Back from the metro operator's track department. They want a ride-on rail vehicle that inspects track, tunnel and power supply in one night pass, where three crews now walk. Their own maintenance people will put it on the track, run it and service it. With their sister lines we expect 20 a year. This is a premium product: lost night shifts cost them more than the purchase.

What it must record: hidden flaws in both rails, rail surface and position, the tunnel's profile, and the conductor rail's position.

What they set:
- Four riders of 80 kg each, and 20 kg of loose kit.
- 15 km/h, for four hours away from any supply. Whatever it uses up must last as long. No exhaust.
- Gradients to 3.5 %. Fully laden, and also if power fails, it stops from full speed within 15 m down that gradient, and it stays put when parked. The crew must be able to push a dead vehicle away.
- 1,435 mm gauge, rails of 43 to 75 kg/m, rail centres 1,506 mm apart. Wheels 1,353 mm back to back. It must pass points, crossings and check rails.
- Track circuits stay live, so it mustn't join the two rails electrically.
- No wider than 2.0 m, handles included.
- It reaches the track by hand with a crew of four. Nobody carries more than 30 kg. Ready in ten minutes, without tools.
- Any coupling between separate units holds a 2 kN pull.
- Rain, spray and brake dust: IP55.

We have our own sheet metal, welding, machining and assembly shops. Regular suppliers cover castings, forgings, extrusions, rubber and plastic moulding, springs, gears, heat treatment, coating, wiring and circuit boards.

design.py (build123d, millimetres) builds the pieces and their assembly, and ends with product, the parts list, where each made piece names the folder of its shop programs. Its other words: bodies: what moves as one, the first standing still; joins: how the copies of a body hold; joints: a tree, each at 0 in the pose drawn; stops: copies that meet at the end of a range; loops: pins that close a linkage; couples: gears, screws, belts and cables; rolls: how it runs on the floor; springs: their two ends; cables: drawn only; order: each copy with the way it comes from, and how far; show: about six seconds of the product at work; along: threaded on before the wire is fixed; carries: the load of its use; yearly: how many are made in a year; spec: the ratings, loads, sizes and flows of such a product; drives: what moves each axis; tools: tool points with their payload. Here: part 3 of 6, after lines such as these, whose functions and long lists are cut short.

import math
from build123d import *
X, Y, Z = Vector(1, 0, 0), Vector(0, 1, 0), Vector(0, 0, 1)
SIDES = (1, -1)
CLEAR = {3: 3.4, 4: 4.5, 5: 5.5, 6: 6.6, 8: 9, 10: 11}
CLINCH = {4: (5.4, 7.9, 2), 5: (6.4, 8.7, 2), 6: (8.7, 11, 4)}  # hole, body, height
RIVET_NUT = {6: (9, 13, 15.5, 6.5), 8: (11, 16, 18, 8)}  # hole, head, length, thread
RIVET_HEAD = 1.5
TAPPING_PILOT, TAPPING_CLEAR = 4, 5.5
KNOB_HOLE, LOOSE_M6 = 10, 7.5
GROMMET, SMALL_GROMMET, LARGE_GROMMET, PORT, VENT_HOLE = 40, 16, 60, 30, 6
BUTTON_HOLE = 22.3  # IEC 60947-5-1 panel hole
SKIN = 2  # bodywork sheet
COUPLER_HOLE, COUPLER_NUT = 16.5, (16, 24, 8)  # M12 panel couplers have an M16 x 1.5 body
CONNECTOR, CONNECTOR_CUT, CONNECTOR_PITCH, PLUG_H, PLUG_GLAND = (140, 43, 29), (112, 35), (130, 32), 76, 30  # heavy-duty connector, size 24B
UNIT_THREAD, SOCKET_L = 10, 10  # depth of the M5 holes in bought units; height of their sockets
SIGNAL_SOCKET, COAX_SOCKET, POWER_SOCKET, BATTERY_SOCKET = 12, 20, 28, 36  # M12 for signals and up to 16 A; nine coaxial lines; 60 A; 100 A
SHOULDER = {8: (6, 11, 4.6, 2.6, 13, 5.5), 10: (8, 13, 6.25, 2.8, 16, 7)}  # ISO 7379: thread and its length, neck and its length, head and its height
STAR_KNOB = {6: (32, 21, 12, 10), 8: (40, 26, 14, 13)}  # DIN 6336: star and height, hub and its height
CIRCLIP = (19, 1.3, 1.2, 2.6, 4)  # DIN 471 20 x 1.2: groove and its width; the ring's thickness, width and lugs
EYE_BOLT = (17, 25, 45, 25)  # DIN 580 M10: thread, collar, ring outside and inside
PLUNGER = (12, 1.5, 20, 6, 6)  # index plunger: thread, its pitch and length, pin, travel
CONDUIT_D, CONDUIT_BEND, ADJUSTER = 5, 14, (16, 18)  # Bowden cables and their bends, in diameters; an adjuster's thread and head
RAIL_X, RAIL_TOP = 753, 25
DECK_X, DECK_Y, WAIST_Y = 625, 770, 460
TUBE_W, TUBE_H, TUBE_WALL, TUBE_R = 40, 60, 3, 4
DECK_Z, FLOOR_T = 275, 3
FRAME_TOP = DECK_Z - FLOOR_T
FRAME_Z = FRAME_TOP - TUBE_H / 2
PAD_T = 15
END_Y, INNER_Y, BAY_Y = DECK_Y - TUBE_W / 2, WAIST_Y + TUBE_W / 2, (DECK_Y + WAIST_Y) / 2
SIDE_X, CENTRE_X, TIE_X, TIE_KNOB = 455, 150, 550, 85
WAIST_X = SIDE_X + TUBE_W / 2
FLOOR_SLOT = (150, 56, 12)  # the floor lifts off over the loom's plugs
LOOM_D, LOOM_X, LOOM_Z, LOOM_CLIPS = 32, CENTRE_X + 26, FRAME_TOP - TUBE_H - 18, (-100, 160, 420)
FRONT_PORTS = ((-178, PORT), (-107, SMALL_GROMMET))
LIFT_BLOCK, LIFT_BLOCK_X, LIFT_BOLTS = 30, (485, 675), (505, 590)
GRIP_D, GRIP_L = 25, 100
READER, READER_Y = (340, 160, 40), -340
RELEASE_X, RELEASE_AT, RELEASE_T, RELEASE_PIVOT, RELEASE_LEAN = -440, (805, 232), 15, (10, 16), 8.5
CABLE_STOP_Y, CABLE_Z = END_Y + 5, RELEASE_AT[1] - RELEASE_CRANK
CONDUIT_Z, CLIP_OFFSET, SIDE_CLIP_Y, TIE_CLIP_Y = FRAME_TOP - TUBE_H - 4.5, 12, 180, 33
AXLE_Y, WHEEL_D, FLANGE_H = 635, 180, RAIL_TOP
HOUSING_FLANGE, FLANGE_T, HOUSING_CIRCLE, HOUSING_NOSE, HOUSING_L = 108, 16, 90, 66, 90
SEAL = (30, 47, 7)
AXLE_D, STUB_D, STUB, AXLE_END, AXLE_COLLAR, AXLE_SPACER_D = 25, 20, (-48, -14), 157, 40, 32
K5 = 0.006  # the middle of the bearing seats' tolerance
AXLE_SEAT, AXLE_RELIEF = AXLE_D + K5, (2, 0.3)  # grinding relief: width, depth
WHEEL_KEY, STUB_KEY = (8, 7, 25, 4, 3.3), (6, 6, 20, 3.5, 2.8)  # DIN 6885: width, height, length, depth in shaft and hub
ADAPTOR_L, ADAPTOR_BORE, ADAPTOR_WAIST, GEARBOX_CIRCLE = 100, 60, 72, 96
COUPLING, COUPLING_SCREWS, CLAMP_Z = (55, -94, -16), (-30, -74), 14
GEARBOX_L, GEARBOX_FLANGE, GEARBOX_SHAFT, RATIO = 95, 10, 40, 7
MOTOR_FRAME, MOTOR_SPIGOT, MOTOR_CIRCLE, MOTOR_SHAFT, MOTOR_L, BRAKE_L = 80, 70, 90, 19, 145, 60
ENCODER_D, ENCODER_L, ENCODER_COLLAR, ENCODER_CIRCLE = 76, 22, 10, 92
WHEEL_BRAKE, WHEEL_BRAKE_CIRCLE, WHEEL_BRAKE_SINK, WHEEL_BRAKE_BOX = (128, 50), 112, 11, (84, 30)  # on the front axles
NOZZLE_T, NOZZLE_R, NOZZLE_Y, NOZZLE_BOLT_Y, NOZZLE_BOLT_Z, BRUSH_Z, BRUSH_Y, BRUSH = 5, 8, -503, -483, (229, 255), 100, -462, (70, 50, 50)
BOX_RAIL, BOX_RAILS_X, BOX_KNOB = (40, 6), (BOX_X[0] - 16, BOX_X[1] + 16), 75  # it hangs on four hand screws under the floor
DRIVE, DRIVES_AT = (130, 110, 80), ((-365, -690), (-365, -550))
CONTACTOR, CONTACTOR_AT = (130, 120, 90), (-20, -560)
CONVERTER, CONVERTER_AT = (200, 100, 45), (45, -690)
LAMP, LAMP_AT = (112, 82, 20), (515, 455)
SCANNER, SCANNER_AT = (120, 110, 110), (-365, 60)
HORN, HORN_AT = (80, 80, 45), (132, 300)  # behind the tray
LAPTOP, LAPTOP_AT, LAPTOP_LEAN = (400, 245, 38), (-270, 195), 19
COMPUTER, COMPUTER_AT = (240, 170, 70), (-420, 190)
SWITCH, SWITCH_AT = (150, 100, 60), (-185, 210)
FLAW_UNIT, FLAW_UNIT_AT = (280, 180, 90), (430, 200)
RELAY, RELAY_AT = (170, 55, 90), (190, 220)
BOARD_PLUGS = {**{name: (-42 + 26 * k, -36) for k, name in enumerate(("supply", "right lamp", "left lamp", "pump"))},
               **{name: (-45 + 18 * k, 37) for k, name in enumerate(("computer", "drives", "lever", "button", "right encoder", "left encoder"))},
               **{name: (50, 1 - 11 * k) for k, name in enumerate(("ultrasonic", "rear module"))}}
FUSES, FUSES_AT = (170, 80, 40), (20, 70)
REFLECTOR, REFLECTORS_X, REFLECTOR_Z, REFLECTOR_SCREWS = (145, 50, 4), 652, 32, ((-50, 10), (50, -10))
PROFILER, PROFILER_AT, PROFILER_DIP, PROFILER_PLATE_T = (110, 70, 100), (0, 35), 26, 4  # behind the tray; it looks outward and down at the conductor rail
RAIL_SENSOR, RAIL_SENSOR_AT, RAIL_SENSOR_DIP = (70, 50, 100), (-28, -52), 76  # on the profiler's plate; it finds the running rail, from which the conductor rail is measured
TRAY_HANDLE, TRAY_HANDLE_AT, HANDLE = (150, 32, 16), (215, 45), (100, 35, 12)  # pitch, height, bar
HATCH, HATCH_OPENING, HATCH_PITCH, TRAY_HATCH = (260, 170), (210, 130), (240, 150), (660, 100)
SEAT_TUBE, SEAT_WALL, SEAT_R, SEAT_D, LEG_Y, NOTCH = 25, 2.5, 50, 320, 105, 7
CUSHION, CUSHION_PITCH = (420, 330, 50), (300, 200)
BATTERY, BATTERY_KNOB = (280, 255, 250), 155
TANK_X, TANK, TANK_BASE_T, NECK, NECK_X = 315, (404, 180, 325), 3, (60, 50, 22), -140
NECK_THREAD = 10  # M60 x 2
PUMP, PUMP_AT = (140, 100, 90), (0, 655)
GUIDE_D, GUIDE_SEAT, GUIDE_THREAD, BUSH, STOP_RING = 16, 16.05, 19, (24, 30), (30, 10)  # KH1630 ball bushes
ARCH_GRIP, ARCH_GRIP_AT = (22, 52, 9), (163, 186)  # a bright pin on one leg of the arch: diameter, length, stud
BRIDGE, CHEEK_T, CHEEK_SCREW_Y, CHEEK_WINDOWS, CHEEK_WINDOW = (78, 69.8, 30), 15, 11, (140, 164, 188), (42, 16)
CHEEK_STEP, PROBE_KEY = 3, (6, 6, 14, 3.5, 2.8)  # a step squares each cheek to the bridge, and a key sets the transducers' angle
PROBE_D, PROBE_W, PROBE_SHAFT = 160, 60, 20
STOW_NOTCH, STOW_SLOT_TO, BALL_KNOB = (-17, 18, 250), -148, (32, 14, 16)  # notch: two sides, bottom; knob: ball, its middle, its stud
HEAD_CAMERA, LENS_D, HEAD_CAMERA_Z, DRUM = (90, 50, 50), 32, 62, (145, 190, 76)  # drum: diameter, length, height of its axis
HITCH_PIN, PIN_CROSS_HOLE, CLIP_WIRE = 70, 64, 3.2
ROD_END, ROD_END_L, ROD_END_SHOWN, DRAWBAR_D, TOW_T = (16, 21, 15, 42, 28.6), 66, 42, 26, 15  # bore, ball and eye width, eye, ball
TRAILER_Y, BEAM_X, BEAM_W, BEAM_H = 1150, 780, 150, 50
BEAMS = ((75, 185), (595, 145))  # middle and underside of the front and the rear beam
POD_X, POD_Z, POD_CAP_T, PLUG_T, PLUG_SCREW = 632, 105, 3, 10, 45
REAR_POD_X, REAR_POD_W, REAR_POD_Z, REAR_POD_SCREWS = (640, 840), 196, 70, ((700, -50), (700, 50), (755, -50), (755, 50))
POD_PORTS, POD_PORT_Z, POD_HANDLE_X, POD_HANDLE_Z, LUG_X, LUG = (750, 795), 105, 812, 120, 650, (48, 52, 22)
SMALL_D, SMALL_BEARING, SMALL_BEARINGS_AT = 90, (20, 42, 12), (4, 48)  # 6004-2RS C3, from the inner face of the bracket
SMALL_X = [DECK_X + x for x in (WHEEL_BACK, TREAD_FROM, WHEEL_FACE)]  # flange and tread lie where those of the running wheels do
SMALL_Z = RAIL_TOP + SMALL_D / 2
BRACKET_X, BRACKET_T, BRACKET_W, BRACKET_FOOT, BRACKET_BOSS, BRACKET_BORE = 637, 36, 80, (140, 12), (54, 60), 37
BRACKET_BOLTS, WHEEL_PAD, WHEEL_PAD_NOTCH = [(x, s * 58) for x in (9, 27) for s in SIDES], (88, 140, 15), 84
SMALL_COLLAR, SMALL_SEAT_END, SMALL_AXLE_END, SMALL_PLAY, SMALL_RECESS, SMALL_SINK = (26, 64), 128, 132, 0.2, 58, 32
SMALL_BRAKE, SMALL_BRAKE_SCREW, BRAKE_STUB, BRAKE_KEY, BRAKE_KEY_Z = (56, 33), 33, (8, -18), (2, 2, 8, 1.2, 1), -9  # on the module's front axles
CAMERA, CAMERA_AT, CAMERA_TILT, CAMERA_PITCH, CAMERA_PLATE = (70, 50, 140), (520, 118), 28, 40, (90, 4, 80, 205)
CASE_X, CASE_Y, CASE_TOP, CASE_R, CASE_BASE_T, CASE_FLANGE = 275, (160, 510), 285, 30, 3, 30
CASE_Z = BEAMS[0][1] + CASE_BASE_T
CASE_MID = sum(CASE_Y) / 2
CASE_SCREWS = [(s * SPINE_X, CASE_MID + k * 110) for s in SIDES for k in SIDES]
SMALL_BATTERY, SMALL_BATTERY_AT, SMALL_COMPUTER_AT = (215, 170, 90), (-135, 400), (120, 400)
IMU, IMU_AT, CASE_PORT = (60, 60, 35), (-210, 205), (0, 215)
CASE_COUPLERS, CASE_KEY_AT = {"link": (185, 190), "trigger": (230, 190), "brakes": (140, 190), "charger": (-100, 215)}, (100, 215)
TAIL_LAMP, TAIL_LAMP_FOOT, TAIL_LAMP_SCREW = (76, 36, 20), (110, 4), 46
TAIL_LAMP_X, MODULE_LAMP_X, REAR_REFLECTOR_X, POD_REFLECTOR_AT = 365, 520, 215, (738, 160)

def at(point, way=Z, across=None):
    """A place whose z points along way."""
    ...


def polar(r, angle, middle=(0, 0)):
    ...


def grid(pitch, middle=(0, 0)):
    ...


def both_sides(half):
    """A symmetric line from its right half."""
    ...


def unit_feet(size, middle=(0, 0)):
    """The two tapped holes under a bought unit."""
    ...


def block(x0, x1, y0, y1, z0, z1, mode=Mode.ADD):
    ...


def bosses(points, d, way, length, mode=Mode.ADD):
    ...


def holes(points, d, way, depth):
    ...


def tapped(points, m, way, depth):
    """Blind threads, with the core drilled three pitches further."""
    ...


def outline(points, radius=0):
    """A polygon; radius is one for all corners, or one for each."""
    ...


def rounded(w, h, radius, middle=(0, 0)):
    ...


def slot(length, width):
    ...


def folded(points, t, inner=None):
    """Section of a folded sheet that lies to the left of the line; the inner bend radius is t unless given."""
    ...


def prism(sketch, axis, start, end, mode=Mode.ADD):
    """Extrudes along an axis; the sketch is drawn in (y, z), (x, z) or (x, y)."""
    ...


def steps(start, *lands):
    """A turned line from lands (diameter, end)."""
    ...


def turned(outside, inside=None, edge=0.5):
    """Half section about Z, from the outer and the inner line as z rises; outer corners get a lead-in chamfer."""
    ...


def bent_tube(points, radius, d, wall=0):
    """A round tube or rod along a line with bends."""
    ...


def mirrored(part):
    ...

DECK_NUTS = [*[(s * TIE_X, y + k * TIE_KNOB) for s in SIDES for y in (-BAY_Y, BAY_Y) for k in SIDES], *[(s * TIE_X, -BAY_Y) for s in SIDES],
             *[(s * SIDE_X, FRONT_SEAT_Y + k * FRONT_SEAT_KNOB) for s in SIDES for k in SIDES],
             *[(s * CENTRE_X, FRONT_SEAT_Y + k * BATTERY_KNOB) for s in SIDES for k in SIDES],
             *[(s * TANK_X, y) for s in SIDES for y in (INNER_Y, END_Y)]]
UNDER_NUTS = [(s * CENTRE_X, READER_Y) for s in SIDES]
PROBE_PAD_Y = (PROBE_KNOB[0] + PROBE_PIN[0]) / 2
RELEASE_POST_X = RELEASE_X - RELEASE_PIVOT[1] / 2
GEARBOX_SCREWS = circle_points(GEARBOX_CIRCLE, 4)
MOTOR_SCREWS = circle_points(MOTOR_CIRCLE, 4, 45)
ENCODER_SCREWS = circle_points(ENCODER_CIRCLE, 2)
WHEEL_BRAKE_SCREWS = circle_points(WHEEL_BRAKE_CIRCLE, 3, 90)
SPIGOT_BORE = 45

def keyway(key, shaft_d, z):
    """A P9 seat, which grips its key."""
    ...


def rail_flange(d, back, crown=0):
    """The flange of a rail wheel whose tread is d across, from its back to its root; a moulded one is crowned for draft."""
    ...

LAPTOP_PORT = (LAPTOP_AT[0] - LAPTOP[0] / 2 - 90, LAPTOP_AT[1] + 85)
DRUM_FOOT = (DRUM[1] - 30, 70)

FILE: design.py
def make_front_pod():
    with BuildPart() as pod:
        prism(folded([(BEAM_X - POD_X, BEAM_W / 2), (0, BEAM_W / 2), (0, -BEAM_W / 2), (BEAM_X - POD_X, -BEAM_W / 2)], SKIN), "Z", 0, BEAMS[0][1] - POD_Z)
    return pod.part


def make_pod_cap():
    height = BEAMS[0][1] + BEAM_H - POD_Z
    with BuildPart() as cap:
        prism(rounded(BEAM_W, height, 8, (0, BEAM_H / 2 - height / 2)), "Z", 0, POD_CAP_T)
        holes([(s * PLUG_SCREW, 0) for s in SIDES], CLEAR[5], Z, POD_CAP_T)
        holes([(0, SMALL_Z - BEAMS[0][1] - BEAM_H / 2)], SMALL_D + 10, Z, POD_CAP_T)  # arch over the wheel's tread
    return cap.part


def make_lifting_lug():
    w, h, hole = LUG
    with BuildPart() as lug:
        prism(outline(both_sides([(w / 2, 0), (w / 2, h)]), [0, 8, 8, 0]), "Y", -PLUG_T / 2, PLUG_T / 2)
        holes([(0, -PLUG_T / 2, h - w / 2)], hole, Y, PLUG_T)
    return lug.part


def make_left_rear_pod():
    """From the top of the rear beam."""
    (x0, x1), half, low = REAR_POD_X, REAR_POD_W / 2, REAR_POD_Z - BEAMS[1][1] - BEAM_H
    with BuildPart() as pod:
        prism(folded([(half, low), (half, SKIN), (-half, SKIN), (-half, low)], SKIN), "X", x0, x1 - 2 * SKIN)
        prism(folded([(x1, low), (x1, SKIN), (x0, SKIN)], SKIN), "Y", 2 * SKIN - half, half - 2 * SKIN)
        holes(REAR_POD_SCREWS, TAPPING_CLEAR, Z, SKIN)
        holes([(POD_HANDLE_X, s * HANDLE[0] / 2) for s in SIDES], CLEAR[6], Z, SKIN)
        holes([(x1, s * HANDLE[0] / 2, low + POD_HANDLE_Z - REAR_POD_Z) for s in SIDES], CLEAR[6], -X, SKIN)
        holes([(x, -half, low + POD_PORT_Z - REAR_POD_Z) for x in POD_PORTS], PORT, Y, SKIN)
    return pod.part


def make_right_rear_pod():
    return mirrored(make_left_rear_pod())


def make_wheel_pad():
    """Spreads a bracket's load to the walls of its beam. Its underside is milled after welding."""
    (length, w, t), notch = WHEEL_PAD, WHEEL_PAD_NOTCH / 2
    half = [(0, w / 2), (length, w / 2), (length, notch), (BRACKET_T, notch)]
    with BuildPart() as pad:
        prism(outline([*half, *[(x, -y) for x, y in half[::-1]]], [5, 8, 5, 3, 3, 5, 8, 5]), "Z", -t, 0)
        holes([(*p, -t) for p in BRACKET_BOLTS], 8, Z, t)
    return pad.part


def wheel_bracket(beam_z, braked):
    """Its boss carries the outer bearing into the wheel."""
    top, (foot_w, foot_t), (boss, end), seat = beam_z - WHEEL_PAD[2] - SMALL_Z, BRACKET_FOOT, BRACKET_BOSS, SMALL_BEARING[1] - 0.02
    half = [(18, -boss / 2 - 1), (BRACKET_W / 2, -12), (BRACKET_W / 2, top - foot_t), (foot_w / 2, top - foot_t), (foot_w / 2, top)]
    radii = [12, 12, 8.5, 2, 0]
    with BuildPart() as bracket:
        prism(outline(both_sides(half), radii + radii[::-1]), "Z", 0, BRACKET_T)
        bosses([(0, 0)], boss, Z, end)
        revolve(turned(steps(0, (seat, SMALL_BEARINGS_AT[0] + SMALL_BEARING[2]), (BRACKET_BORE, SMALL_BEARINGS_AT[1]), (seat, end)), edge=0), Axis.Z, mode=Mode.SUBTRACT)
        holes([(y, top, x) for x, y in BRACKET_BOLTS], CLEAR[8], -Y, foot_t)
        if braked:
            tapped([(s * SMALL_BRAKE_SCREW, 0, 0) for s in SIDES], 5, Z, 10)
    return bracket.part


def make_front_wheel_bracket():
    return wheel_bracket(BEAMS[0][1], True)


def make_rear_wheel_bracket():
    return wheel_bracket(BEAMS[1][1], False)


def make_measuring_wheel():
    """Pressed onto the knurled end of its axle."""
    back, root, face = (x - BRACKET_X for x in SMALL_X)
    with BuildPart() as wheel:
        revolve(turned([*rail_flange(SMALL_D, back), *steps(root, (SMALL_D, face))],
                       steps(back, (SMALL_RECESS, SMALL_COLLAR[1]), (SMALL_BEARING[0] - 0.1, SMALL_SEAT_END), (SMALL_SINK, face))), Axis.Z)
    return wheel.part


CIRCLIPS_AT = (SMALL_BEARINGS_AT[0] - SMALL_PLAY - CIRCLIP[2], SMALL_SEAT_END)


def small_axle(*stub):
    """It turns with its wheel. Collar and circlip leave the two bearings their end play."""
    d, (groove, width, *_), (relief, depth), collar = SMALL_BEARING[0], CIRCLIP, AXLE_RELIEF, SMALL_BEARINGS_AT[1] + SMALL_BEARING[2]
    lands = [(d + K5, CIRCLIPS_AT[0]), (groove, CIRCLIPS_AT[0] + width), (d + K5, collar - relief), (d - 2 * depth, collar), SMALL_COLLAR,
             (d, CIRCLIPS_AT[1]), (groove, CIRCLIPS_AT[1] + width), (d, SMALL_AXLE_END)]
    with BuildPart() as axle:
        revolve(turned(steps(stub[1], (stub[0], 0), *lands) if stub else steps(0, *lands)), Axis.Z)
        if stub:
            keyway(BRAKE_KEY, stub[0], BRAKE_KEY_Z)
    return axle.part


def make_stub_axle():
    return small_axle()


def make_braked_stub_axle():
    return small_axle(*BRAKE_STUB)


CAMERA_VIEW = Vector(math.cos(math.radians(CAMERA_TILT)), 0, -math.sin(math.radians(CAMERA_TILT)))


def make_camera_plate():
    w, t, low, high = CAMERA_PLATE
    with BuildPart() as plate:
        prism(rounded(w, high - low, 8, (0, (low + high) / 2 - CAMERA_AT[1])), "Y", -t / 2, t / 2)
        holes([CAMERA_VIEW * (s * CAMERA_PITCH / 2) - Y * t / 2 for s in SIDES], CLEAR[5], Y, t)
    return plate.part


CASE_UNITS = [(SMALL_BATTERY, SMALL_BATTERY_AT), (COMPUTER, SMALL_COMPUTER_AT), (IMU, IMU_AT)]

CASE_LINE = [(CASE_Y[1], CASE_Z), (CASE_Y[1], CASE_TOP), (CASE_Y[0], CASE_TOP), (CASE_Y[0], CASE_Z)]


def make_case_base():
    with BuildPart() as base:
        prism(rounded(2 * (CASE_X + CASE_FLANGE + 4), CASE_Y[1] - CASE_Y[0] + 10, 5, (0, CASE_MID)), "Z", 0, CASE_BASE_T)
        holes(CASE_SCREWS, CLINCH[6][0], Z, CASE_BASE_T)
        holes(list(CASE_COUPLERS.values()), COUPLER_HOLE, Z, CASE_BASE_T)
        holes([p for size, middle in CASE_UNITS for p in unit_feet(size, middle)], CLEAR[5], Z, CASE_BASE_T)
        holes([CASE_PORT], GROMMET, Z, CASE_BASE_T)
    return base.part


def make_case_cover():
    with BuildPart() as cover:
        prism(folded(CASE_LINE, SKIN, [CASE_R - SKIN] * 2), "X", SKIN - CASE_X, CASE_X - SKIN)
        holes([(*CASE_KEY_AT, CASE_TOP)], BUTTON_HOLE, -Z, SKIN)
    return cover.part


def make_case_end():
    """From the middle of its lower edge."""
    half, high = (CASE_Y[1] - CASE_Y[0]) / 2, CASE_TOP - CASE_Z
    with BuildPart() as end:
        prism(outline(both_sides([(half, 3 * SKIN), (half, high)]), [0, CASE_R, CASE_R, 0]), "X", -SKIN, 0)
        prism(folded([(-SKIN, 4 * SKIN), (-SKIN, 0), (CASE_FLANGE, 0)], SKIN), "Y", -half, half)
        holes([(x - CASE_X, y - CASE_MID) for x, y in CASE_SCREWS[:2]], LOOSE_M6, Z, SKIN)
        holes([(0, 0, high - 35)], PORT, -X, SKIN)
    return end.part


# ---------------------------------------------------------------- bought parts

PROBE_END, PROBE_KEY_Z = BRIDGE[0] / 2 + CHEEK_T + 12, -(BRIDGE[0] + CHEEK_T) / 2
TERMINAL_BOX, MOTOR_KEY_Z = (70, 36, 50), 22
MOTOR_RELEASE, BOWDEN_SOCKET = (54, -MOTOR_L - BRAKE_L + 28), 10


def row(way, shift, *signals, **others):
    """Sockets side by side on the face that looks this way: M12 for the signals, others by their diameter. Shift moves the row up, or rearward on a top."""
    return way, shift, {**dict.fromkeys(signals, SIGNAL_SOCKET), **others}


def sockets(size, *rows):
    """The sockets of a boxed unit by name: where each stands, the way it points, and its diameter. Their pitch leaves room for plugs and fingers."""
    found = {}
    for way, shift, names in rows:
        along, pitch = Y if way.X else X, 1.5 * max(names.values()) + 8
        middle = Vector(way.X * size[0], way.Y * size[1], (1 + way.Z) * size[2]) / 2 + (Y if way.Z else Z) * shift
        found |= {name: (middle + along * ((k - (len(names) - 1) / 2) * pitch), way, d) for k, (name, d) in enumerate(names.items())}
    return found


PORTS, CAMERAS = [f"port {n}" for n in range(1, 10)], [f"camera {n}" for n in range(1, 5)]
SOCKETS = {
    "Motor drive": sockets(DRIVE, row(X, -17, supply=POWER_SOCKET, motor=POWER_SOCKET), row(X, 20, "CAN in", "safety", "feedback", "CAN out")),
    "Contactor": sockets(CONTACTOR, row(X, 0, left_pack=BATTERY_SOCKET, right_pack=BATTERY_SOCKET), row(-X, -22, left_drive=POWER_SOCKET, right_drive=POWER_SOCKET),
                         row(-X, 22, "coils", converter=POWER_SOCKET)),
    "DC converter": sockets(CONVERTER, row(-X, 0, output=POWER_SOCKET, supply=POWER_SOCKET)),
    "Fuse block": sockets(FUSES, row(Z, -20, "tail lamps", "horn", supply=POWER_SOCKET), row(Z, 22, "computer", "switch", "mast", "board", "relay", "ultrasonic")),
    "Computer": sockets(COMPUTER, row(-Y, 0, "laptop", "serial", "CAN", "network", "supply")),
    "Vision computer": sockets(COMPUTER, row(-Y, 0, "supply", "inertial unit", *CAMERAS, "network", "trigger")),
    "Network switch": sockets(SWITCH, row(-Y, -14, *PORTS[:5]), row(-Y, 14, *PORTS[5:], "supply")),
    "Ultrasonic unit": sockets(FLAW_UNIT, row(-Y, 0, "supply", "network", "trigger", right_probe=COAX_SOCKET, left_probe=COAX_SOCKET)),
    "Safety relay": sockets(RELAY, row(Z, -13, "contactors", "left drive", "right drive", "supply", "rear stop", "module brakes"),
                            row(Z, 13, "lever", "front stop", "key", "reset", "left brake", "right brake")),
    "Pump": sockets(PUMP, row(-X, 0, "left nozzle", "supply", "right nozzle"), row(Z, 0, "left tank", "right tank")),
    "Module battery": sockets(SMALL_BATTERY, row(-Y, -5, "charger", "remote switch", "output", "lamps")),
    "Tail lamp": sockets(TAIL_LAMP, row(Y, 0, "in", "out")),
    "Module brake case": {name: (Vector(0, s * 13, -SMALL_BRAKE[1]), -Z, SIGNAL_SOCKET) for s, name in zip(SIDES, ("in", "out"))},
    "Wheel brake case": {name: (Vector(WHEEL_BRAKE_BOX[0], 0, z), X, d) for name, z, d in (("lead", -13, SIGNAL_SOCKET), ("release", -37, BOWDEN_SOCKET))},
    **{piece: sockets(size, row(way, 0, "lead")) for piece, size, way in (
        ("Third rail profiler", PROFILER, -X), ("Inertial unit", IMU, X), ("Lamp housing", LAMP, -Z), ("Obstacle scanner", SCANNER, -Z),
        ("Tunnel scanner", DRUM, -Z), ("Tunnel camera", HEAD_CAMERA, Z), ("Rail camera", CAMERA, -X), ("Rail sensor", RAIL_SENSOR, -Y), ("Horn", HORN, -Z))},
    "Battery pack": {side: (Vector(s * 90, -BATTERY[1] / 2, 150), -Y, BATTERY_SOCKET) for s, side in zip(SIDES, ("left", "right"))},
    "RFID reader": {"lead": (Vector(READER[0] / 2 - 45, 0, 32), X, SIGNAL_SOCKET)},
    "Motor stator": {**{name: (Vector(x, (MOTOR_FRAME + TERMINAL_BOX[1]) / 2, 5 - MOTOR_L), -Z, d) for name, x, d in (("motor", -17, POWER_SOCKET), ("feedback", 21, SIGNAL_SOCKET))},
                     "release": (Vector(MOTOR_RELEASE[0], 0, MOTOR_RELEASE[1]), Z, BOWDEN_SOCKET)},
    "Encoder case": {"lead": (Vector(0, ENCODER_D / 2 - 1, -ENCODER_L / 2), Y, SIGNAL_SOCKET)}}
OUTLETS = {  # where leads and hoses leave the other parts
    "Controller board": {name: (Vector(*p, 10), Z) for name, p in BOARD_PLUGS.items()}, "Probe core": {"lead": (Vector(8, 0, -PROBE_END - 7), X)},
    "Laptop": {"lead": (Vector(-LAPTOP[0] / 2, LAPTOP_PORT[1] - LAPTOP_AT[1], 17), -X)}, "Tank cap": {"lead": (Vector(-7, 0, 10), -X)}, "Spray nozzle": {"lead": (Z * 62, Z)},
    "Panel coupler": {"outside": (Z * 16, Z), "inside": (Z * -24, -Z)},
    "Drive lever contacts": {name: (Vector(0, s * 12, -45), -Z) for s, name in zip(SIDES, ("hold", "speed"))},
    "Push button contacts": {"lead": (Z * -45, -Z), "load": (Vector(0, 12, -45), -Z)},
    "Bowden adjuster": {"conduit": (Z * ADJUSTER[1], Z), "wire": (Z * -ADJUSTER[0], -Z)},
    **{piece + " contacts": {"lead": (Z * -45, -Z)} for piece in ("Stop button", "Key switch")}}


def draw_sockets(piece):
    for point, way, d in SOCKETS[piece].values():
        bosses([point], d, way, SOCKET_L)


def hexagon(across_flats):
    with BuildSketch() as face:
        RegularPolygon(across_flats / 2, 6, major_radius=False)
    return face.sketch


def make_cap_screw(m, length):
    with BuildPart() as screw:
        revolve(turned(steps(-length, (m, 0), ({6: 10, 8: 13, 10: 16}[m], m))), Axis.Z)
        prism(hexagon(0.8 * m), "Z", m / 2, m, Mode.SUBTRACT)
    return screw.part


def make_button_screw(m, length):
    head, high = {3: 5.7, 4: 7.6, 5: 9.5, 6: 10.5}[m], 0.55 * m
    with BuildPart() as screw:
        revolve(turned([*steps(-length, (m, 0), (head, 0.3 * high)), (0.4 * m, high)], edge=0), Axis.Z)
        prism(hexagon(0.6 * m), "Z", high / 3, high, Mode.SUBTRACT)
    return screw.part


def make_shoulder_screw(d, length):
    """From the end of its shoulder."""
    m, thread_l, neck, neck_l, head, high = SHOULDER[d]
    with BuildPart() as screw:
        revolve(turned(steps(-thread_l, (m, -neck_l), (neck, 0), (d, length), (head, length + high)), edge=0.3), Axis.Z)
        prism(hexagon(d / 2), "Z", length + 0.4 * high, length + high, Mode.SUBTRACT)
    return screw.part


def make_thumb_screw():
    return revolved(steps(-10, (5, 0), (10, 7.5), (20, 11.5)), edge=0.5)


def make_tapping_screw():
    with BuildPart() as screw:
        revolve(turned([(0.5, -13), *steps(-9, (4.8, 0), (9.1, 2.3)), (3, 4)], edge=0), Axis.Z)
    return screw.part


def make_set_screw(m, length):
    with BuildPart() as screw:
        revolve(turned(steps(-length, (m, 0)), edge=0.1 * m), Axis.Z)
        prism(hexagon(m / 2), "Z", -0.39 * length, 0, Mode.SUBTRACT)
    return screw.part


def make_nut(m, across_flats, height, collar=0):
    with BuildPart() as nut:
        prism(hexagon(across_flats), "Z", 0, height)
        bosses([(0, 0)], 0.92 * across_flats, Z, height + collar)
        holes([(0, 0)], m, Z, height + collar)
    return nut.part


def make_ring(outside, bore, length):
    with BuildPart() as ring:
        bosses([(0, 0)], outside, Z, length)
        holes([(0, 0)], bore, Z, length)
    return ring.part


def ring_split(bearing):
    return bearing[0] + 0.32 * (bearing[1] - bearing[0])


def make_inner_ring(bearing):
    return make_ring(ring_split(bearing), bearing[0], bearing[2])


def make_outer_ring(bearing):
    return make_ring(bearing[1], ring_split(bearing) + 0.4, bearing[2])


def revolved(outside, inside=None, edge=0):
    with BuildPart() as part:
        revolve(turned(outside, inside, edge), Axis.Z)
    return part.part


def make_clinch_nut(m):
    shank, body, height = CLINCH[m]
    return revolved(steps(-0.9, (shank, 0), (body, height)), steps(-0.9, (m, height)))


def make_rivet_nut(m):
    hole, head, length, thread = RIVET_NUT[m]
    return revolved(steps(RIVET_HEAD - length, (hole - 0.1, 0), (head, RIVET_HEAD)), steps(RIVET_HEAD - length, (m, RIVET_HEAD - length + thread), (m + 1, RIVET_HEAD)))


def make_dowel(d, length):
    return revolved(steps(0, (d, length)), edge=0.8)


def make_key(key):
    with BuildPart() as part:
        extrude(slot(key[2], key[0]), amount=key[1])
    return part.part


def make_star_knob(m, length):
    d, high, hub, hub_h = STAR_KNOB[m]
    with BuildPart() as knob:
        with BuildSketch(Plane.XY.offset(hub_h)) as star:
            Circle(d / 2)
            with PolarLocations(0.56 * d, 7):
                Circle(0.15 * d, mode=Mode.SUBTRACT)
            fillet(star.vertices(), 0.06 * d)
        extrude(amount=high - hub_h)
        revolve(turned(steps(-length, (m, 0), (hub, hub_h)), edge=0), Axis.Z)
    return knob.part


def make_ball_knob():
    d, middle, stud = BALL_KNOB
    with BuildPart() as knob:
        with Locations((0, 0, middle)):
            Sphere(d / 2)
        split(bisect_by=Plane.XY)
        bosses([(0, 0)], 8, -Z, stud)
    return knob.part


def make_grommet(hole, panel, blind=False):
    outside = [(hole / 2, -panel - 2), (hole / 2 + 1.5, -panel), *steps(-panel, (hole, 0), (hole + 7, 2))]
    return revolved(outside, None if blind else steps(-panel - 2, (0.78 * hole, 2)))


def make_edge_trim():
    """Lines a slot in the floor."""
    w, d, r = FLOOR_SLOT
    with BuildPart() as trim:
        for lip, low, high in ((3.5, 0, 2), (0, -FLOOR_T, 0), (1.5, -FLOOR_T - 2, -FLOOR_T)):
            prism(rounded(w + 2 * lip, d + 2 * lip, r + lip), "Z", low, high)
        prism(rounded(w - 5, d - 5, r - 2.5), "Z", -FLOOR_T - 2, 2, Mode.SUBTRACT)
    return trim.part


def make_circlip():
    groove, _, t, w, lug = CIRCLIP
    inner, gap = groove / 2, 3.6
    with BuildPart() as ring:
        with BuildSketch():
            with Locations((0, 0.2 * w)):
                Circle(inner + 0.8 * w)
            with Locations((0, -0.6 * inner)):
                Rectangle(gap + 2 * lug, inner + lug, align=(Align.CENTER, Align.MAX))
            Circle(inner + lug, mode=Mode.INTERSECT)
            Circle(inner, mode=Mode.SUBTRACT)
            Rectangle(gap, groove, align=(Align.CENTER, Align.MAX), mode=Mode.SUBTRACT)
            with Locations(*[polar(inner + lug / 2, s * 19 - 90) for s in SIDES]):
                Circle(1, mode=Mode.SUBTRACT)  # for the pliers
        extrude(amount=t)
    return ring.part


def make_eye_bolt():
    length, collar, outer, inner = EYE_BOLT
    with BuildPart() as bolt:
        revolve(turned([*steps(-length, (10, 0), (collar, 2.7)), (2, 6)]), Axis.Z)
        with Locations(at((0, 0, outer / 2), Y, X)):
            Torus((outer + inner) / 4, (outer - inner) / 4)
    return bolt.part


def make_plunger_body():
    d, _, length, pin, _ = PLUNGER
    with BuildPart() as body:
        revolve(turned(steps(-length, (d, 0)), edge=0.9), Axis.Z)
        prism(hexagon(14), "Z", 0, 7)
        holes([(0, 0, 7)], pin + 0.06, -Z, length + 7)
    return body.part


def make_plunger_pin():
    """With its knob, as it stands when it is home."""
    _, _, length, pin, travel = PLUNGER
    return revolved([*steps(-length - travel, (pin, 7)), (7.75, 7), (8.5, 15), (12.5, 22), (11.5, 26), (6, 31)], edge=0.5)


def make_bush():
    return revolved(steps(-BUSH[1], (BUSH[0] + 0.04, 0)), steps(-BUSH[1], (GUIDE_D + 0.04, 0)), 0.5)


def make_panel_coupler():
    with BuildPart() as coupler:
        revolve(turned(steps(-24, (SIGNAL_SOCKET, -14), (COUPLER_NUT[0], 0), (SIGNAL_SOCKET, 16))), Axis.Z)
        prism(hexagon(20), "Z", 0, 4)
    return coupler.part


def make_vent():
    return revolved(steps(-12, (COUPLER_NUT[0], 0), (22, 7)), edge=1)


def make_console_socket():
    """Hangs from z = 0; a lever at each end draws the plug home."""
    w, d, h = CONNECTOR
    with BuildPart() as socket:
        prism(rounded(w, d, 4), "Z", -4, 0)
        prism(rounded(w - 20, d, 4), "Z", -h, 0)
        holes(grid(CONNECTOR_PITCH), CLEAR[4], -Z, 4)
        for s in SIDES:
            prism(outline([(s * (w / 2 - x), -h + z) for x, z in ((10, 10), (2, 10), (2, -16), (6, -16), (6.6, -13), (6, -12), (6, 2), (10, 2))]), "Y", -10, 10)
    return socket.part


def make_loom_plug():
    w, d, _ = CONNECTOR
    with BuildPart() as hood:
        prism(rounded(w - 20, d, 4), "Z", -PLUG_H, 0)
        block(6.05 - w / 2, w / 2 - 6.05, -10, 10, -12, -6)  # pegs
        bosses([(0, 0, -PLUG_H)], d - 2, -Z, PLUG_GLAND)
    return hood.part


def make_shaft_seal():
    d, outside, w = SEAL[0], SEAL[1] + 0.2, SEAL[2]
    with BuildPart() as seal:
        revolve(Plane.XZ * outline([(d / 2, 0), (outside / 2, 0), (outside / 2, w), (outside / 2 - 2, w), (outside / 2 - 2, 2), (d / 2 + 2.4, 2), (d / 2 + 2.4, w - 0.5), (d / 2 + 1.5, w - 0.5),
                                    (d / 2, 5), (d / 2 + 1.4, 1.5), (d / 2, 0.6)]), Axis.Z)
    return seal.part


def make_axle_locknut():
    with BuildPart() as nut:
        revolve(turned([(16, 0), (19, 1.7), (19, 7)], steps(0, (AXLE_D, 7)), 0), Axis.Z)
        with PolarLocations(19, 4):
            Box(4, 5, 14, mode=Mode.SUBTRACT)
    return nut.part


def make_coupling():
    d, start, end = COUPLING
    middle = (start + end) / 2
    with BuildPart() as coupling:
        revolve(turned(steps(start, (d, middle - 8), (d - 3, middle + 8), (d, end)), steps(start, (STUB_D, end))), Axis.Z)
        block(-STUB_KEY[0] / 2, STUB_KEY[0] / 2, 0, STUB_D / 2 + STUB_KEY[4], start, end, Mode.SUBTRACT)
        holes([(0, 0, z) for z in COUPLING_SCREWS], 6, -Y, d / 2)
    return coupling.part


def motor_flange():
    return rounded(MOTOR_FRAME, MOTOR_FRAME, 8)


def make_gearbox_case():
    """From its output face."""
    with BuildPart() as case:
        revolve(turned(steps(-GEARBOX_L, (MOTOR_FRAME - 2, -GEARBOX_FLANGE), (HOUSING_FLANGE, 0), (ADAPTOR_BORE - 0.05, 3)), edge=0), Axis.Z)
        prism(motor_flange(), "Z", -GEARBOX_L, -GEARBOX_L + 22)
        revolve(turned(steps(-GEARBOX_L, (MOTOR_SPIGOT, -GEARBOX_L + 4), (44, -55), (62, -25), (26.2, 3)), edge=0), Axis.Z, mode=Mode.SUBTRACT)
        holes(GEARBOX_SCREWS, CLEAR[6], -Z, GEARBOX_FLANGE)
        holes([(*p, -GEARBOX_L) for p in MOTOR_SCREWS], 6, Z, 14)
        holes([(0, 0, CLAMP_Z - GEARBOX_L)], 8, -Y, MOTOR_FRAME / 2)
    return case.part


GEARBOX_KEY_Z = 21


def make_gearbox_output():
    with BuildPart() as output:
        revolve(turned(steps(-54, (61, -25.2), (26, 5), (STUB_D, GEARBOX_SHAFT)), edge=0), Axis.Z)
        keyway(STUB_KEY, STUB_D, GEARBOX_KEY_Z)
    return output.part


def make_gearbox_input():
    with BuildPart() as hub:
        bosses([(0, 0, -GEARBOX_L + 6)], 43.8, Z, GEARBOX_L - 6 - 54.5)
        holes([(0, 0, -GEARBOX_L + 6)], MOTOR_SHAFT, Z, 30)
        block(-STUB_KEY[0] / 2, STUB_KEY[0] / 2, 0, MOTOR_SHAFT / 2 + STUB_KEY[4], -GEARBOX_L + 6, -GEARBOX_L + 36, Mode.SUBTRACT)
        holes([(0, 0, CLAMP_Z - GEARBOX_L)], 6, -Y, 22)
    return hub.part


def make_motor_stator():
    """From its flange: windings, brake and Hall sensors in one case."""
    with BuildPart() as case:
        prism(motor_flange(), "Z", -MOTOR_L, 0)
        bosses([(0, 0)], MOTOR_SPIGOT - 0.05, Z, 3)
        bosses([(0, 0, -MOTOR_L)], MOTOR_FRAME - 4, -Z, BRAKE_L)
        block(-TERMINAL_BOX[0] / 2, TERMINAL_BOX[0] / 2, MOTOR_FRAME / 2 - 1, MOTOR_FRAME / 2 + TERMINAL_BOX[1], 5 - MOTOR_L, 5 - MOTOR_L + TERMINAL_BOX[2])
        block(MOTOR_FRAME / 2 - 6, MOTOR_RELEASE[0] + 10, -10, 10, 4 - MOTOR_L - BRAKE_L, MOTOR_RELEASE[1])  # covers the brake's release lever
        draw_sockets("Motor stator")
        holes([(*p, -10) for p in MOTOR_SCREWS], 18, -Z, MOTOR_L)
        holes(MOTOR_SCREWS, CLEAR[6], -Z, 10)
        revolve(turned(steps(-MOTOR_L - 40, (64, -MOTOR_L - 25), (20.1, -MOTOR_L + 20), (49, -25), (20.1, 3)), edge=0), Axis.Z, mode=Mode.SUBTRACT)
    return case.part


def make_motor_rotor():
    with BuildPart() as rotor:
        revolve(turned(steps(-MOTOR_L - 39, (62, -MOTOR_L - 26), (20, -MOTOR_L + 20.2), (48, -25.2), (20, 4), (MOTOR_SHAFT, 35)), edge=0), Axis.Z)
        keyway(STUB_KEY, MOTOR_SHAFT, MOTOR_KEY_Z)
    return rotor.part


def make_wheel_brake_case():
    """From its friction plate; the box on its side covers the release lever and the coil's terminals."""
    (d, length), (reach, w) = WHEEL_BRAKE, WHEEL_BRAKE_BOX
    with BuildPart() as case:
        revolve(turned(steps(-length, (d, 0)), steps(-length, (SPIGOT_BORE, -13), (97, -3), (SPIGOT_BORE, 0)), edge=1), Axis.Z)
        block(d / 2 - 6, reach, -w / 2, w / 2, 1 - length, -1)
        draw_sockets("Wheel brake case")
        with Locations(*[at((*p, -length), -Z) for p in WHEEL_BRAKE_SCREWS]):
            CounterBoreHole(CLEAR[6] / 2, 5.5, WHEEL_BRAKE_SINK)
        holes([(*p, -length) for p in ENCODER_SCREWS], 5, Z, UNIT_THREAD)
    return case.part


def brake_rotor(outside, bore, key):
    """A keyed hub with its lined disc."""
    with BuildPart() as rotor:
        revolve(turned(outside, steps(outside[0][1], (bore, outside[-1][1])), edge=0), Axis.Z)
        block(-key[0] / 2, key[0] / 2, 0, bore / 2 + key[4], outside[0][1], outside[-1][1], Mode.SUBTRACT)
    return rotor.part


def make_wheel_brake_rotor():
    return brake_rotor(steps(-30, (34, -12.8), (95, -3), (34, -1)), STUB_D, STUB_KEY)


def make_module_brake_case():
    d, length = SMALL_BRAKE
    with BuildPart() as case:
        revolve(turned(steps(-length, (d, 0)), edge=1), Axis.Z)
        prism(rounded(2 * SMALL_BRAKE_SCREW + 14, 24, 6), "Z", -4, 0)
        revolve(turned(steps(BRAKE_STUB[1] - 2, (18, -10), (39, -4), (18, 0)), edge=0), Axis.Z, mode=Mode.SUBTRACT)
        holes([(s * SMALL_BRAKE_SCREW, 0) for s in SIDES], CLEAR[5], -Z, 4)
        draw_sockets("Module brake case")
    return case.part


def make_module_brake_rotor():
    return brake_rotor(steps(-15, (15, -9.8), (38, -4), (15, -2)), BRAKE_STUB[0], BRAKE_KEY)


def make_bowden_adjuster():
    """From the face of its lock nut."""
    thread_l, head = ADJUSTER
    with BuildPart() as adjuster:
        revolve(turned(steps(-thread_l, (6, head - 10), (9, head))), Axis.Z)
        prism(hexagon(10), "Z", 0, 3.2)
        holes([(0, 0, head)], 2.5, -Z, thread_l + head)
    return adjuster.part


def make_encoder_case():
    with BuildPart() as case:
        revolve(turned(steps(-ENCODER_L, (ENCODER_D, -SKIN)), steps(-ENCODER_L, (32.2, -ENCODER_L + 3), (60, -6), (32.2, -SKIN)), 0), Axis.Z)
        draw_sockets("Encoder case")
        prism(rounded(ENCODER_CIRCLE + 14, 46, 10), "Z", -SKIN, 0)  # spring tether
        holes([(0, 0)], 32.2, -Z, SKIN)
        holes(ENCODER_SCREWS, CLEAR[5], -Z, SKIN)
    return case.part


ENCODER_SCREW_Z = -ENCODER_L - ENCODER_COLLAR / 2


def make_encoder_hub():
    end = -ENCODER_L - ENCODER_COLLAR
    with BuildPart() as hub:
        revolve(turned(steps(end, (38, -ENCODER_L - 0.2), (32, -13), (58, -11), (32, 1)), steps(end, (STUB_D, 1)), 0), Axis.Z)
        holes([(0, 0, ENCODER_SCREW_Z)], 4, -Y, 19)
    return hub.part


def make_unit(size, piece=None, fins=0, radius=5):
    """A boxed unit that stands on z = 0, with two tapped feet."""
    with BuildPart() as unit:
        prism(rounded(size[0], size[1], radius), "Z", 0, size[2])
        if fins:
            with Locations((0, 0, size[2])), GridLocations(size[0] / (fins + 1), 0, fins, 1):
                Box(size[0] / (fins + 1) / 2, size[1], 16, mode=Mode.SUBTRACT)
        holes(unit_feet(size), 5, Z, UNIT_THREAD)
        if piece:
            draw_sockets(piece)
    return unit.part


def make_pump():
    with BuildPart() as pump:
        add(make_unit(PUMP, "Pump", radius=10))
        bosses([(PUMP[0] / 2, s * 25, PUMP[2] / 2) for s in SIDES], 24, X, 14)  # a dial for each head's flow
    return pump.part


def make_profiler():
    with BuildPart() as profiler:
        add(make_unit(PROFILER, "Third rail profiler"))
        bosses([(PROFILER[0] / 2, 0, z) for z in (25, PROFILER[2] - 20)], 28, X, 6)  # laser and lens
    return profiler.part


def make_rail_sensor():
    with BuildPart() as sensor:
        add(make_unit(RAIL_SENSOR, "Rail sensor"))
        bosses([(0, RAIL_SENSOR[1] / 2, z) for z in (25, RAIL_SENSOR[2] - 20)], 28, Y, 4)  # laser and lens
    return sensor.part


def make_horn():
    with BuildPart() as horn:
        add(make_unit(HORN, "Horn", radius=20))
        holes([(0, 0, HORN[2])], HORN[0] - 20, -Z, 15)  # mouth
    return horn.part


def make_tail_lamp():
    (w, h, t), (foot_w, foot_t) = TAIL_LAMP, TAIL_LAMP_FOOT
    with BuildPart() as lamp:
        prism(rounded(foot_w, h, 8), "Z", 0, foot_t)
        prism(rounded(w, h, 8), "Z", 0, t)
        holes([(s * TAIL_LAMP_SCREW, 0) for s in SIDES], TAPPING_CLEAR, Z, foot_t)
        draw_sockets("Tail lamp")
    return lamp.part


def make_lamp_housing():
    with BuildPart() as lamp:
        add(make_unit(LAMP, "Lamp housing", radius=12))
        prism(rounded(LAMP[0] - 18, 46, 8, (0, -10)), "Z", LAMP[2] - 5, LAMP[2], Mode.SUBTRACT)
        holes([(x, 27, LAMP[2]) for x in (-30, -10, 10, 30)], 13, -Z, 4)  # marker lights
    return lamp.part


def make_lamp_lens():
    with BuildPart() as lens:
        prism(rounded(LAMP[0] - 18, 46, 8, (0, -10)), "Z", LAMP[2] - 5, LAMP[2] + 2)
    return lens.part


def make_obstacle_scanner():
    with BuildPart() as scanner:
        add(make_unit(SCANNER, "Obstacle scanner", radius=8))
        prism(rounded(SCANNER[0] - 20, 50, 8, (0, 10)), "Z", SCANNER[2] - 3, SCANNER[2], Mode.SUBTRACT)
    return scanner.part


def make_tunnel_camera():
    """Its lens stands out of the face that it is fixed by."""
    with BuildPart() as camera:
        add(make_unit(HEAD_CAMERA, "Tunnel camera"))
        bosses([(0, 0)], LENS_D, -Z, 5)
    return camera.part


def make_rail_camera():
    with BuildPart() as camera:
        prism(rounded(CAMERA[0], CAMERA[1], 5), "Z", 0, CAMERA[2])
        holes([(s * CAMERA_PITCH / 2, 0) for s in SIDES], 5, Z, UNIT_THREAD)
        bosses([(CAMERA[0] / 2, 0, z) for z in (25, CAMERA[2] - 25)], 28, X, 6)  # laser and lens
        draw_sockets("Rail camera")
    return camera.part


def make_tunnel_scanner():
    d, length, axis = DRUM
    with BuildPart() as scanner:
        with Locations(at((-length / 2, 0, axis), X)):
            add(revolved(steps(0, (d, 70), (d - 16, 110), (d, length)), edge=10))
        block(-DRUM_FOOT[0] / 2, DRUM_FOOT[0] / 2, -DRUM_FOOT[1] / 2, DRUM_FOOT[1] / 2, 0, 25)
        holes(unit_feet(DRUM_FOOT), 5, Z, UNIT_THREAD)
        draw_sockets("Tunnel scanner")
    return scanner.part


def make_laptop():
    w, d, t = LAPTOP
    with BuildPart() as laptop:
        prism(rounded(w, d, 8), "Z", 0, t)
        with Locations(Pos(0, -d / 2 + 7, t - 14) * Rot(LAPTOP_LEAN, 0, 0)):
            Box(w, 10, d + 2, align=(Align.CENTER, Align.CENTER, Align.MIN))
        block(-w / 2 + 30, w / 2 - 30, -d / 2 + 35, 25, t - 1.5, t, Mode.SUBTRACT)  # keyboard
    return laptop.part


def make_control(*lands):
    """The part of a 22 mm control that goes in from the front."""
    return revolved(steps(-13, (22, 0), *lands), edge=1.5)


def make_contact_block():
    with BuildPart() as contacts:
        bosses([(0, 0)], 29, -Z, 14)
        block(-12, 12, -19, 19, -45, -14)
        holes([(0, 0)], 22, -Z, 13)
    return contacts.part


def make_bow_handle(pitch, height, d):
    with BuildPart() as handle:
        add(bent_tube([(-pitch / 2, 0, 0), (-pitch / 2, 0, height), (pitch / 2, 0, height), (pitch / 2, 0, 0)], d + 1, d))
        holes([(s * pitch / 2, 0) for s in SIDES], 6, Z, 12)
    return handle.part


def make_reflector(fixed_by_screws):
    with BuildPart() as reflector:
        prism(rounded(*REFLECTOR[:2], 3), "Z", 0, REFLECTOR[2])
        holes(REFLECTOR_SCREWS if fixed_by_screws else [], TAPPING_CLEAR, Z, REFLECTOR[2])
    return reflector.part


def make_cushion():
    with BuildPart() as cushion:
        prism(rounded(*CUSHION[:2], 40), "Z", 0, CUSHION[2])
        fillet(cushion.edges().group_by(Axis.Z)[-1], 18)
        holes(grid(CUSHION_PITCH)[::3], 6, Z, 14)
    return cushion.part


BATTERY_FOOT_T = 4


def make_battery():
    w, d, h = BATTERY
    with BuildPart() as battery:
        prism(rounded(w, d, 12), "Z", 0, h)
        prism(rounded(w - 80, 2 * BATTERY_KNOB + 36, 10), "Z", 0, BATTERY_FOOT_T)
        with Locations((0, 0, h)):
            add(make_bow_handle(*TRAY_HANDLE))
        draw_sockets("Battery pack")
        bosses([(0, -d / 2, h - 30)], 22, -Y, 4)  # main switch
        holes([(0, s * BATTERY_KNOB) for s in SIDES], KNOB_HOLE, Z, BATTERY_FOOT_T)
    return battery.part


def make_tank_cap():
    with BuildPart() as cap:
        revolve(turned(steps(-NECK_THREAD, (NECK[0] + 8, 4), (14, 16))), Axis.Z)
        holes([(0, 0)], NECK[0], -Z, NECK_THREAD)
        bosses([(0, 0)], 8, -Z, NECK[2] + TANK[2] - 10)  # suction lance
    return cap.part


def make_filler_cap():
    with BuildPart() as cap:
        revolve(turned(steps(-NECK_THREAD, (NECK[0] + 8, 4))), Axis.Z)
        holes([(0, 0)], NECK[0], -Z, NECK_THREAD)
    return cap.part


def make_round_plug():
    bore = SEAT_TUBE - 2 * SEAT_WALL
    ribs = [land for z in (-11, -8, -5) for land in ((bore - 2.4, z), (bore + 0.18, z + 1))]
    return revolved(steps(-13, *ribs, (bore - 2.4, 0), (SEAT_TUBE, 4)), edge=0)


def make_box_plug():
    with BuildPart() as plug:
        for gap, low, high in ((2.4, -17, 0), *[(-0.18, z, z + 1) for z in (-15, -11, -7)]):
            prism(rounded(TUBE_H - 2 * TUBE_WALL - gap, TUBE_W - 2 * TUBE_WALL - gap, 2), "Z", low, high)
        prism(rounded(TUBE_H, TUBE_W, TUBE_R), "Z", 0, 5)
        prism(rounded(TUBE_H - 12, TUBE_W - 12, 2), "Z", -17, 2, Mode.SUBTRACT)
    return plug.part


def make_reader():
    with BuildPart() as reader:
        prism(rounded(READER[0], READER[1], 8), "Z", 0, 4)
        prism(rounded(READER[0] - 90, READER[1], 8), "Z", 0, READER[2])
        holes([(s * CENTRE_X, 0) for s in SIDES], CLEAR[6], Z, 4)
        draw_sockets("RFID reader")
    return reader.part


def make_brush():
    with BuildPart() as brush:
        add(make_unit(BRUSH))
        with BuildSketch(Plane.XY.offset(BRUSH[2])):
            Rectangle(BRUSH[0] - 6, BRUSH[1] - 10)
        extrude(amount=BRUSH_Z - RAIL_TOP - BRUSH[2], taper=-8)  # bristles
        holes([(0, 0)], 10, Z, 12)
    return brush.part


def make_nozzle():
    return revolved(steps(-10, (10, 0), (16, 14), (11, 48), (15, 62)), edge=1)


def make_arch_grip():
    d, length, stud = ARCH_GRIP
    return revolved(steps(-stud, (6, 0), (d, length)), edge=1)


def make_grip():
    return revolved(steps(-24, (12, 0), (GRIP_D - 3, 6), (GRIP_D, GRIP_L)), edge=2)


def make_probe_tyre():
    """A liquid-filled membrane between two flanges, about Z."""
    half, r = PROBE_W / 2, PROBE_D / 2
    outside = [(r - 22, -half - 7), (r - 22, -half), (r, -half), (r, half), (r - 22, half), (r - 22, half + 7)]
    inside = [(15.1, -half - 7), (15.1, 4 - half), (r - 6, 4 - half), (r - 6, half - 4), (15.1, half - 4), (15.1, half + 7)]
    with BuildPart() as tyre:
        revolve(Plane.XZ * outline([*outside, *inside[::-1]], [0, 0, 14, 14, 0, 0, 0, 0, 10, 10, 0, 0]), Axis.Z)
    return tyre.part


def make_probe_core():
    with BuildPart() as core:
        revolve(turned(steps(-PROBE_END - 14, (16, -PROBE_END), (PROBE_SHAFT, -BRIDGE[0] / 2), (30, BRIDGE[0] / 2), (PROBE_SHAFT, PROBE_END)), edge=0), Axis.Z)
        prism(outline(both_sides([(22, -62), (50, -35), (18, 0)])), "Z", -18, 18)  # yoke with nine transducers
        keyway(PROBE_KEY, PROBE_SHAFT, PROBE_KEY_Z)
    return core.part


def make_rod_end_eye():
    bore, _, eye_w, eye, ball = ROD_END
    with BuildPart() as rod_end:
        Cylinder(eye / 2, eye_w)
        bosses([(0, eye / 2 - 3, 0)], bore, Y, ROD_END_L - eye / 2 + 3)
        Sphere(ball / 2 + 0.03, mode=Mode.SUBTRACT)
    return rod_end.part


def make_rod_end_ball():
    bore, ball_w, _, _, ball = ROD_END
    with BuildPart() as part:
        Sphere(ball / 2)
        Box(ball, ball, ball_w, mode=Mode.INTERSECT)
        Cylinder(bore / 2, ball_w, mode=Mode.SUBTRACT)
    return part.part


def make_hitch_pin():
    with BuildPart() as pin:
        revolve(turned(steps(-HITCH_PIN, (ROD_END[0], 0), (25, 4.5)), edge=1.2), Axis.Z)
        holes([(-ROD_END[0], 0, -PIN_CROSS_HOLE)], 4, X, 2 * ROD_END[0])
    return pin.part


def make_r_clip():
    grip = (ROD_END[0] + CLIP_WIRE) / 2 + 0.05
    with BuildPart() as clip:
        with BuildLine() as wire:
            Line((26, 0), (-26, 0))
            loop = JernArc((-26, 0), (-1, 0), 7.5, -250)
            waist = TangentArc(loop @ 1, (-0.8 * grip, 0.6 * grip), tangent=loop % 1)
            TangentArc(waist @ 1, (0.8 * grip, 0.6 * grip), tangent=(0.6, 0.8))
        for edge in wire.edges():
            with BuildSketch(Plane(edge @ 0, z_dir=edge % 0)):
                Circle(CLIP_WIRE / 2)
            sweep(path=edge)
    return clip.part


def p_clip(d, middle, band):
    """From its screw, under the tube."""
    with BuildPart() as clip:
        block(-band / 2, middle[0], -band / 2, band / 2, -2, 0)
        bosses([(middle[0], -band / 2, middle[1])], d + 3.8, Y, band)
        holes([(middle[0], -band / 2, middle[1])], d, Y, band)
        holes([(0, 0)], TAPPING_CLEAR, -Z, 2)
    return clip.part


def make_loom_clip():
    return p_clip(LOOM_D, (LOOM_X - CENTRE_X, LOOM_Z - FRAME_TOP + TUBE_H), 14)


def make_conduit_clip():
    return p_clip(CONDUIT_D, (CLIP_OFFSET, CONDUIT_Z - FRAME_TOP + TUBE_H), 12)


# ---------------------------------------------------------------- where each copy stands, in the order of assembly

PLACES, BODIES, JOINS, JOINTS, STOPS, COUPLES, DRIVES, SPRINGS, ROLLING, LOOPS = {}, {"chassis": []}, [], [], [], [], [], [], [], []
COUPLERS = {}

class Bench:
    """Puts copies together in the coordinates of one module, and notes the steps."""

    def __init__(self, frame=Location(), body="chassis"):
        self.frame, self.body, self.steps = frame, body, []

    def point(self, p):
        return [round(v, 3) for v in (self.frame * Pos(Vector(p))).position]

    def way(self, v):
        return [round(b - a, 5) for a, b in zip(self.frame.position, (self.frame * Pos(Vector(v))).position)]

    def add(self, piece, place, body=None):
        PLACES.setdefault(piece, []).append(self.frame * place)
        name = f"{piece}-{len(PLACES[piece])}"
        BODIES.setdefault(body or self.body, []).append(name)
        return name

    def step(self, names, way, travel):
        if isinstance(way, list):
            self.steps.append({"put": names, "path": [self.way(move) for move in way]})
        else:
            self.steps.append({"put": names, "from": self.way(way), "travel": travel})

    def put(self, piece, place=Location(), way=None, travel=60, body=None, **joins):
        """One copy. It comes along its own z unless a way, or a list of moves, is given; weld=, press=, ... name what it is joined to."""
        name = self.add(piece, place, body)
        self.step([name], way or Plane(place).z_dir, travel)
        JOINS.extend([name, other, kind] for kind, others in joins.items() for other in ([others] if isinstance(others, str) else others))
        return name

    def fit(self, piece, points, way, travel=40, body=None, then=None, **joins):
        """Screws, nuts and the like, in one step; their z points along way, and then lists further moves outward."""
        names = [self.add(piece, at(p, way), body) for p in points]
        self.step(names, [way * travel, *then] if then else way, travel)
        JOINS.extend([name, other, kind] for kind, other in joins.items() for name in names)
        return names

    def unit(self, place, way, travel, *parts):
        """The parts (piece, body) of one bought unit, in one step."""
        names = [self.add(piece, place, body) for piece, body in parts]
        self.step(names, way, travel)
        return names

    def aside(self, frame=Location(), body=None):
        return Bench(self.frame * frame, body or self.body)

    def take(self, name, bench, way, travel=300):
        self.steps.append({"group": name, "steps": bench.steps})
        self.step(["@" + name], way, travel)

    def joint(self, name, kind, on, point, axis, **more):
        JOINTS.append({"name": name, "type": kind, "on": on, "moves": name, "at": self.point(point), "axis": self.way(axis), **more})


def lying(middle, along=X):
    """A tube's place: its length along the given way."""
    return at(middle, Z, along)


def key_at(key, d, z):
    return at((0, d / 2 - key[3], z), Y, Z)


def hand(side):
    return "left" if side > 0 else "right"


def stand_units(bench, z, t, *units, way=Z, then=None):
    """Bought units on a sheet whose top is at z, each with two screws from below."""
    for piece, size, middle in units:
        bench.put(piece, Pos(*middle, z), way, 150)
        bench.fit("Button screw M5x10, thread lock", [(*p, z - t) for p in unit_feet(size, middle)], -Z, 60, then=then)


def fit_handle(bench, piece, pitch, middle, out, along, then=None):
    bench.put(piece, at(middle, out, along))
    bench.fit("Button screw M6x12, thread lock", [Vector(middle) + along * (s * pitch / 2) - out * SKIN for s in SIDES], -out, 20, then=then)


def fit_back(bench, piece, y, hatches, weld):
    """A back wall, which gets the clinch nuts of its hatches while it is flat."""
    flat = bench.aside()
    back = flat.put(piece, Pos(0, y, 0), weld=weld)
    flat.fit("Clinch nut M5", [(x, y, z) for middle in hatches for x, z in grid(HATCH_PITCH, middle)], -Y, press=back)
    bench.take(piece.lower(), flat, Y, 60)
    return back


def screw_hatch(bench, middle, y):
    bench.fit("Button screw M5x10, thread lock", [(x, y, z) for x, z in grid(HATCH_PITCH, middle)], Y)


def fit_couplers(bench, points, out, t, then=None, piece="Panel coupler"):
    """Through a sheet of thickness t, with their nuts inside; points names each one's place on the outer face."""
    COUPLERS.update(zip(points, bench.fit(piece, points.values(), out, 70, then=then)))
    bench.fit("Panel nut", [Vector(p) - out * t for p in points.values()], -out, 60, then=then)


def fit_control(bench, piece, point, t, path=(Z * -60, Y * 250)):
    bench.put(piece, Pos(*point), travel=30)
    bench.put(piece + " contacts", Pos(Vector(point) - Z * t), list(path))


def fit_tail_lamp(bench, middle):
    bench.put("Tail lamp", at(middle, Y, X))
    bench.fit("Tapping screw", [Vector(middle) + (s * TAIL_LAMP_SCREW, TAIL_LAMP_FOOT[1], 0) for s in SIDES], Y)


def build_frame(main):
    across = {-INNER_Y: main.put("Front inner tube", lying((0, -INNER_Y, FRAME_Z)))}
    long = {s * x: main.put(piece, lying((s * x, 0, FRAME_Z), Y), weld=across[-INNER_Y]) for piece, x in (("Centre tube", CENTRE_X), ("Side tube", SIDE_X)) for s in SIDES}
    across[INNER_Y] = main.put("Rear inner tube", lying((0, INNER_Y, FRAME_Z)), weld=list(long.values()))
    ties, plates = {}, {}
    for piece, end in (("Front tube", -1), ("Rear tube", 1)):
        for s in SIDES:
            ties[s, end] = main.put("Tie tube", lying((s * TIE_X, end * BAY_Y, FRAME_Z), Y), weld=across[end * INNER_Y])
        if end > 0:
            between = [main.put("Centre tie", lying((s * CENTRE_X, BAY_Y, FRAME_Z), Y), weld=across[INNER_Y]) for s in SIDES]
        else:
            between = [main.put("Box rail", lying((x, -BAY_Y, FRAME_TOP - TUBE_H), Y), weld=across[-INNER_Y]) for x in BOX_RAILS_X]
        across[end * END_Y] = main.put(piece, lying((0, end * END_Y, FRAME_Z)), weld=[*between, *[ties[s, end] for s in SIDES]])
        main.fit("Crush sleeve", [(s * x, end * (DECK_Y - TUBE_W), FRAME_Z) for s in SIDES for x in LIFT_BOLTS], Y * end, 60, weld=across[end * END_Y])
        for s in SIDES:
            place = at((s * (DECK_X - PAD_T / 2), end * AXLE_Y, FRAME_Z), X * s, Y * end)
            plates[s, end] = main.put("Corner plate", place, X * s, weld=[across[end * END_Y], across[end * INNER_Y]])
    for s in SIDES:
        for k in SIDES:
            main.put("Probe pad", at((s * (WAIST_X + PAD_T / 2), k * PROBE_PAD_Y, FRAME_Z), X * k, Y * k), X * s, weld=long[s * SIDE_X])
    main.put("Rear pad", Pos(0, DECK_Y, 0), Y, weld=across[END_Y])
    post = main.put("Release post", Pos(RELEASE_POST_X, DECK_Y, 0), Y, weld=across[END_Y])
    main.put("Cable stop", Pos(RELEASE_X, CABLE_STOP_Y, FRAME_TOP - TUBE_H), -Z, weld=across[END_Y])
    tube_at = lambda x, y: across.get(y) or long.get(x) or ties[math.copysign(1, x), math.copysign(1, y)]
    for piece, points, z, way in (("Rivet nut M8", DECK_NUTS, FRAME_TOP, Z), ("Rivet nut M6", UNDER_NUTS, FRAME_TOP - TUBE_H, -Z)):
        JOINS.extend([name, tube_at(*p), "crimp"] for name, p in zip(main.fit(piece, [(*p, z) for p in points], way), points))
    for piece, (x, d) in zip(("Blind grommet 30, 3 mm", "Blind grommet 16, 3 mm"), FRONT_PORTS):
        main.fit(piece, [(x, -DECK_Y, FRAME_Z)], -Y, snap=across[-END_Y])
    for s in SIDES:
        fit_tail_lamp(main, (s * TAIL_LAMP_X, DECK_Y, FRAME_Z))
        main.put("Red reflector", at((s * REAR_REFLECTOR_X, DECK_Y, FRAME_Z), Y, X), glue=across[END_Y])
    return plates, post
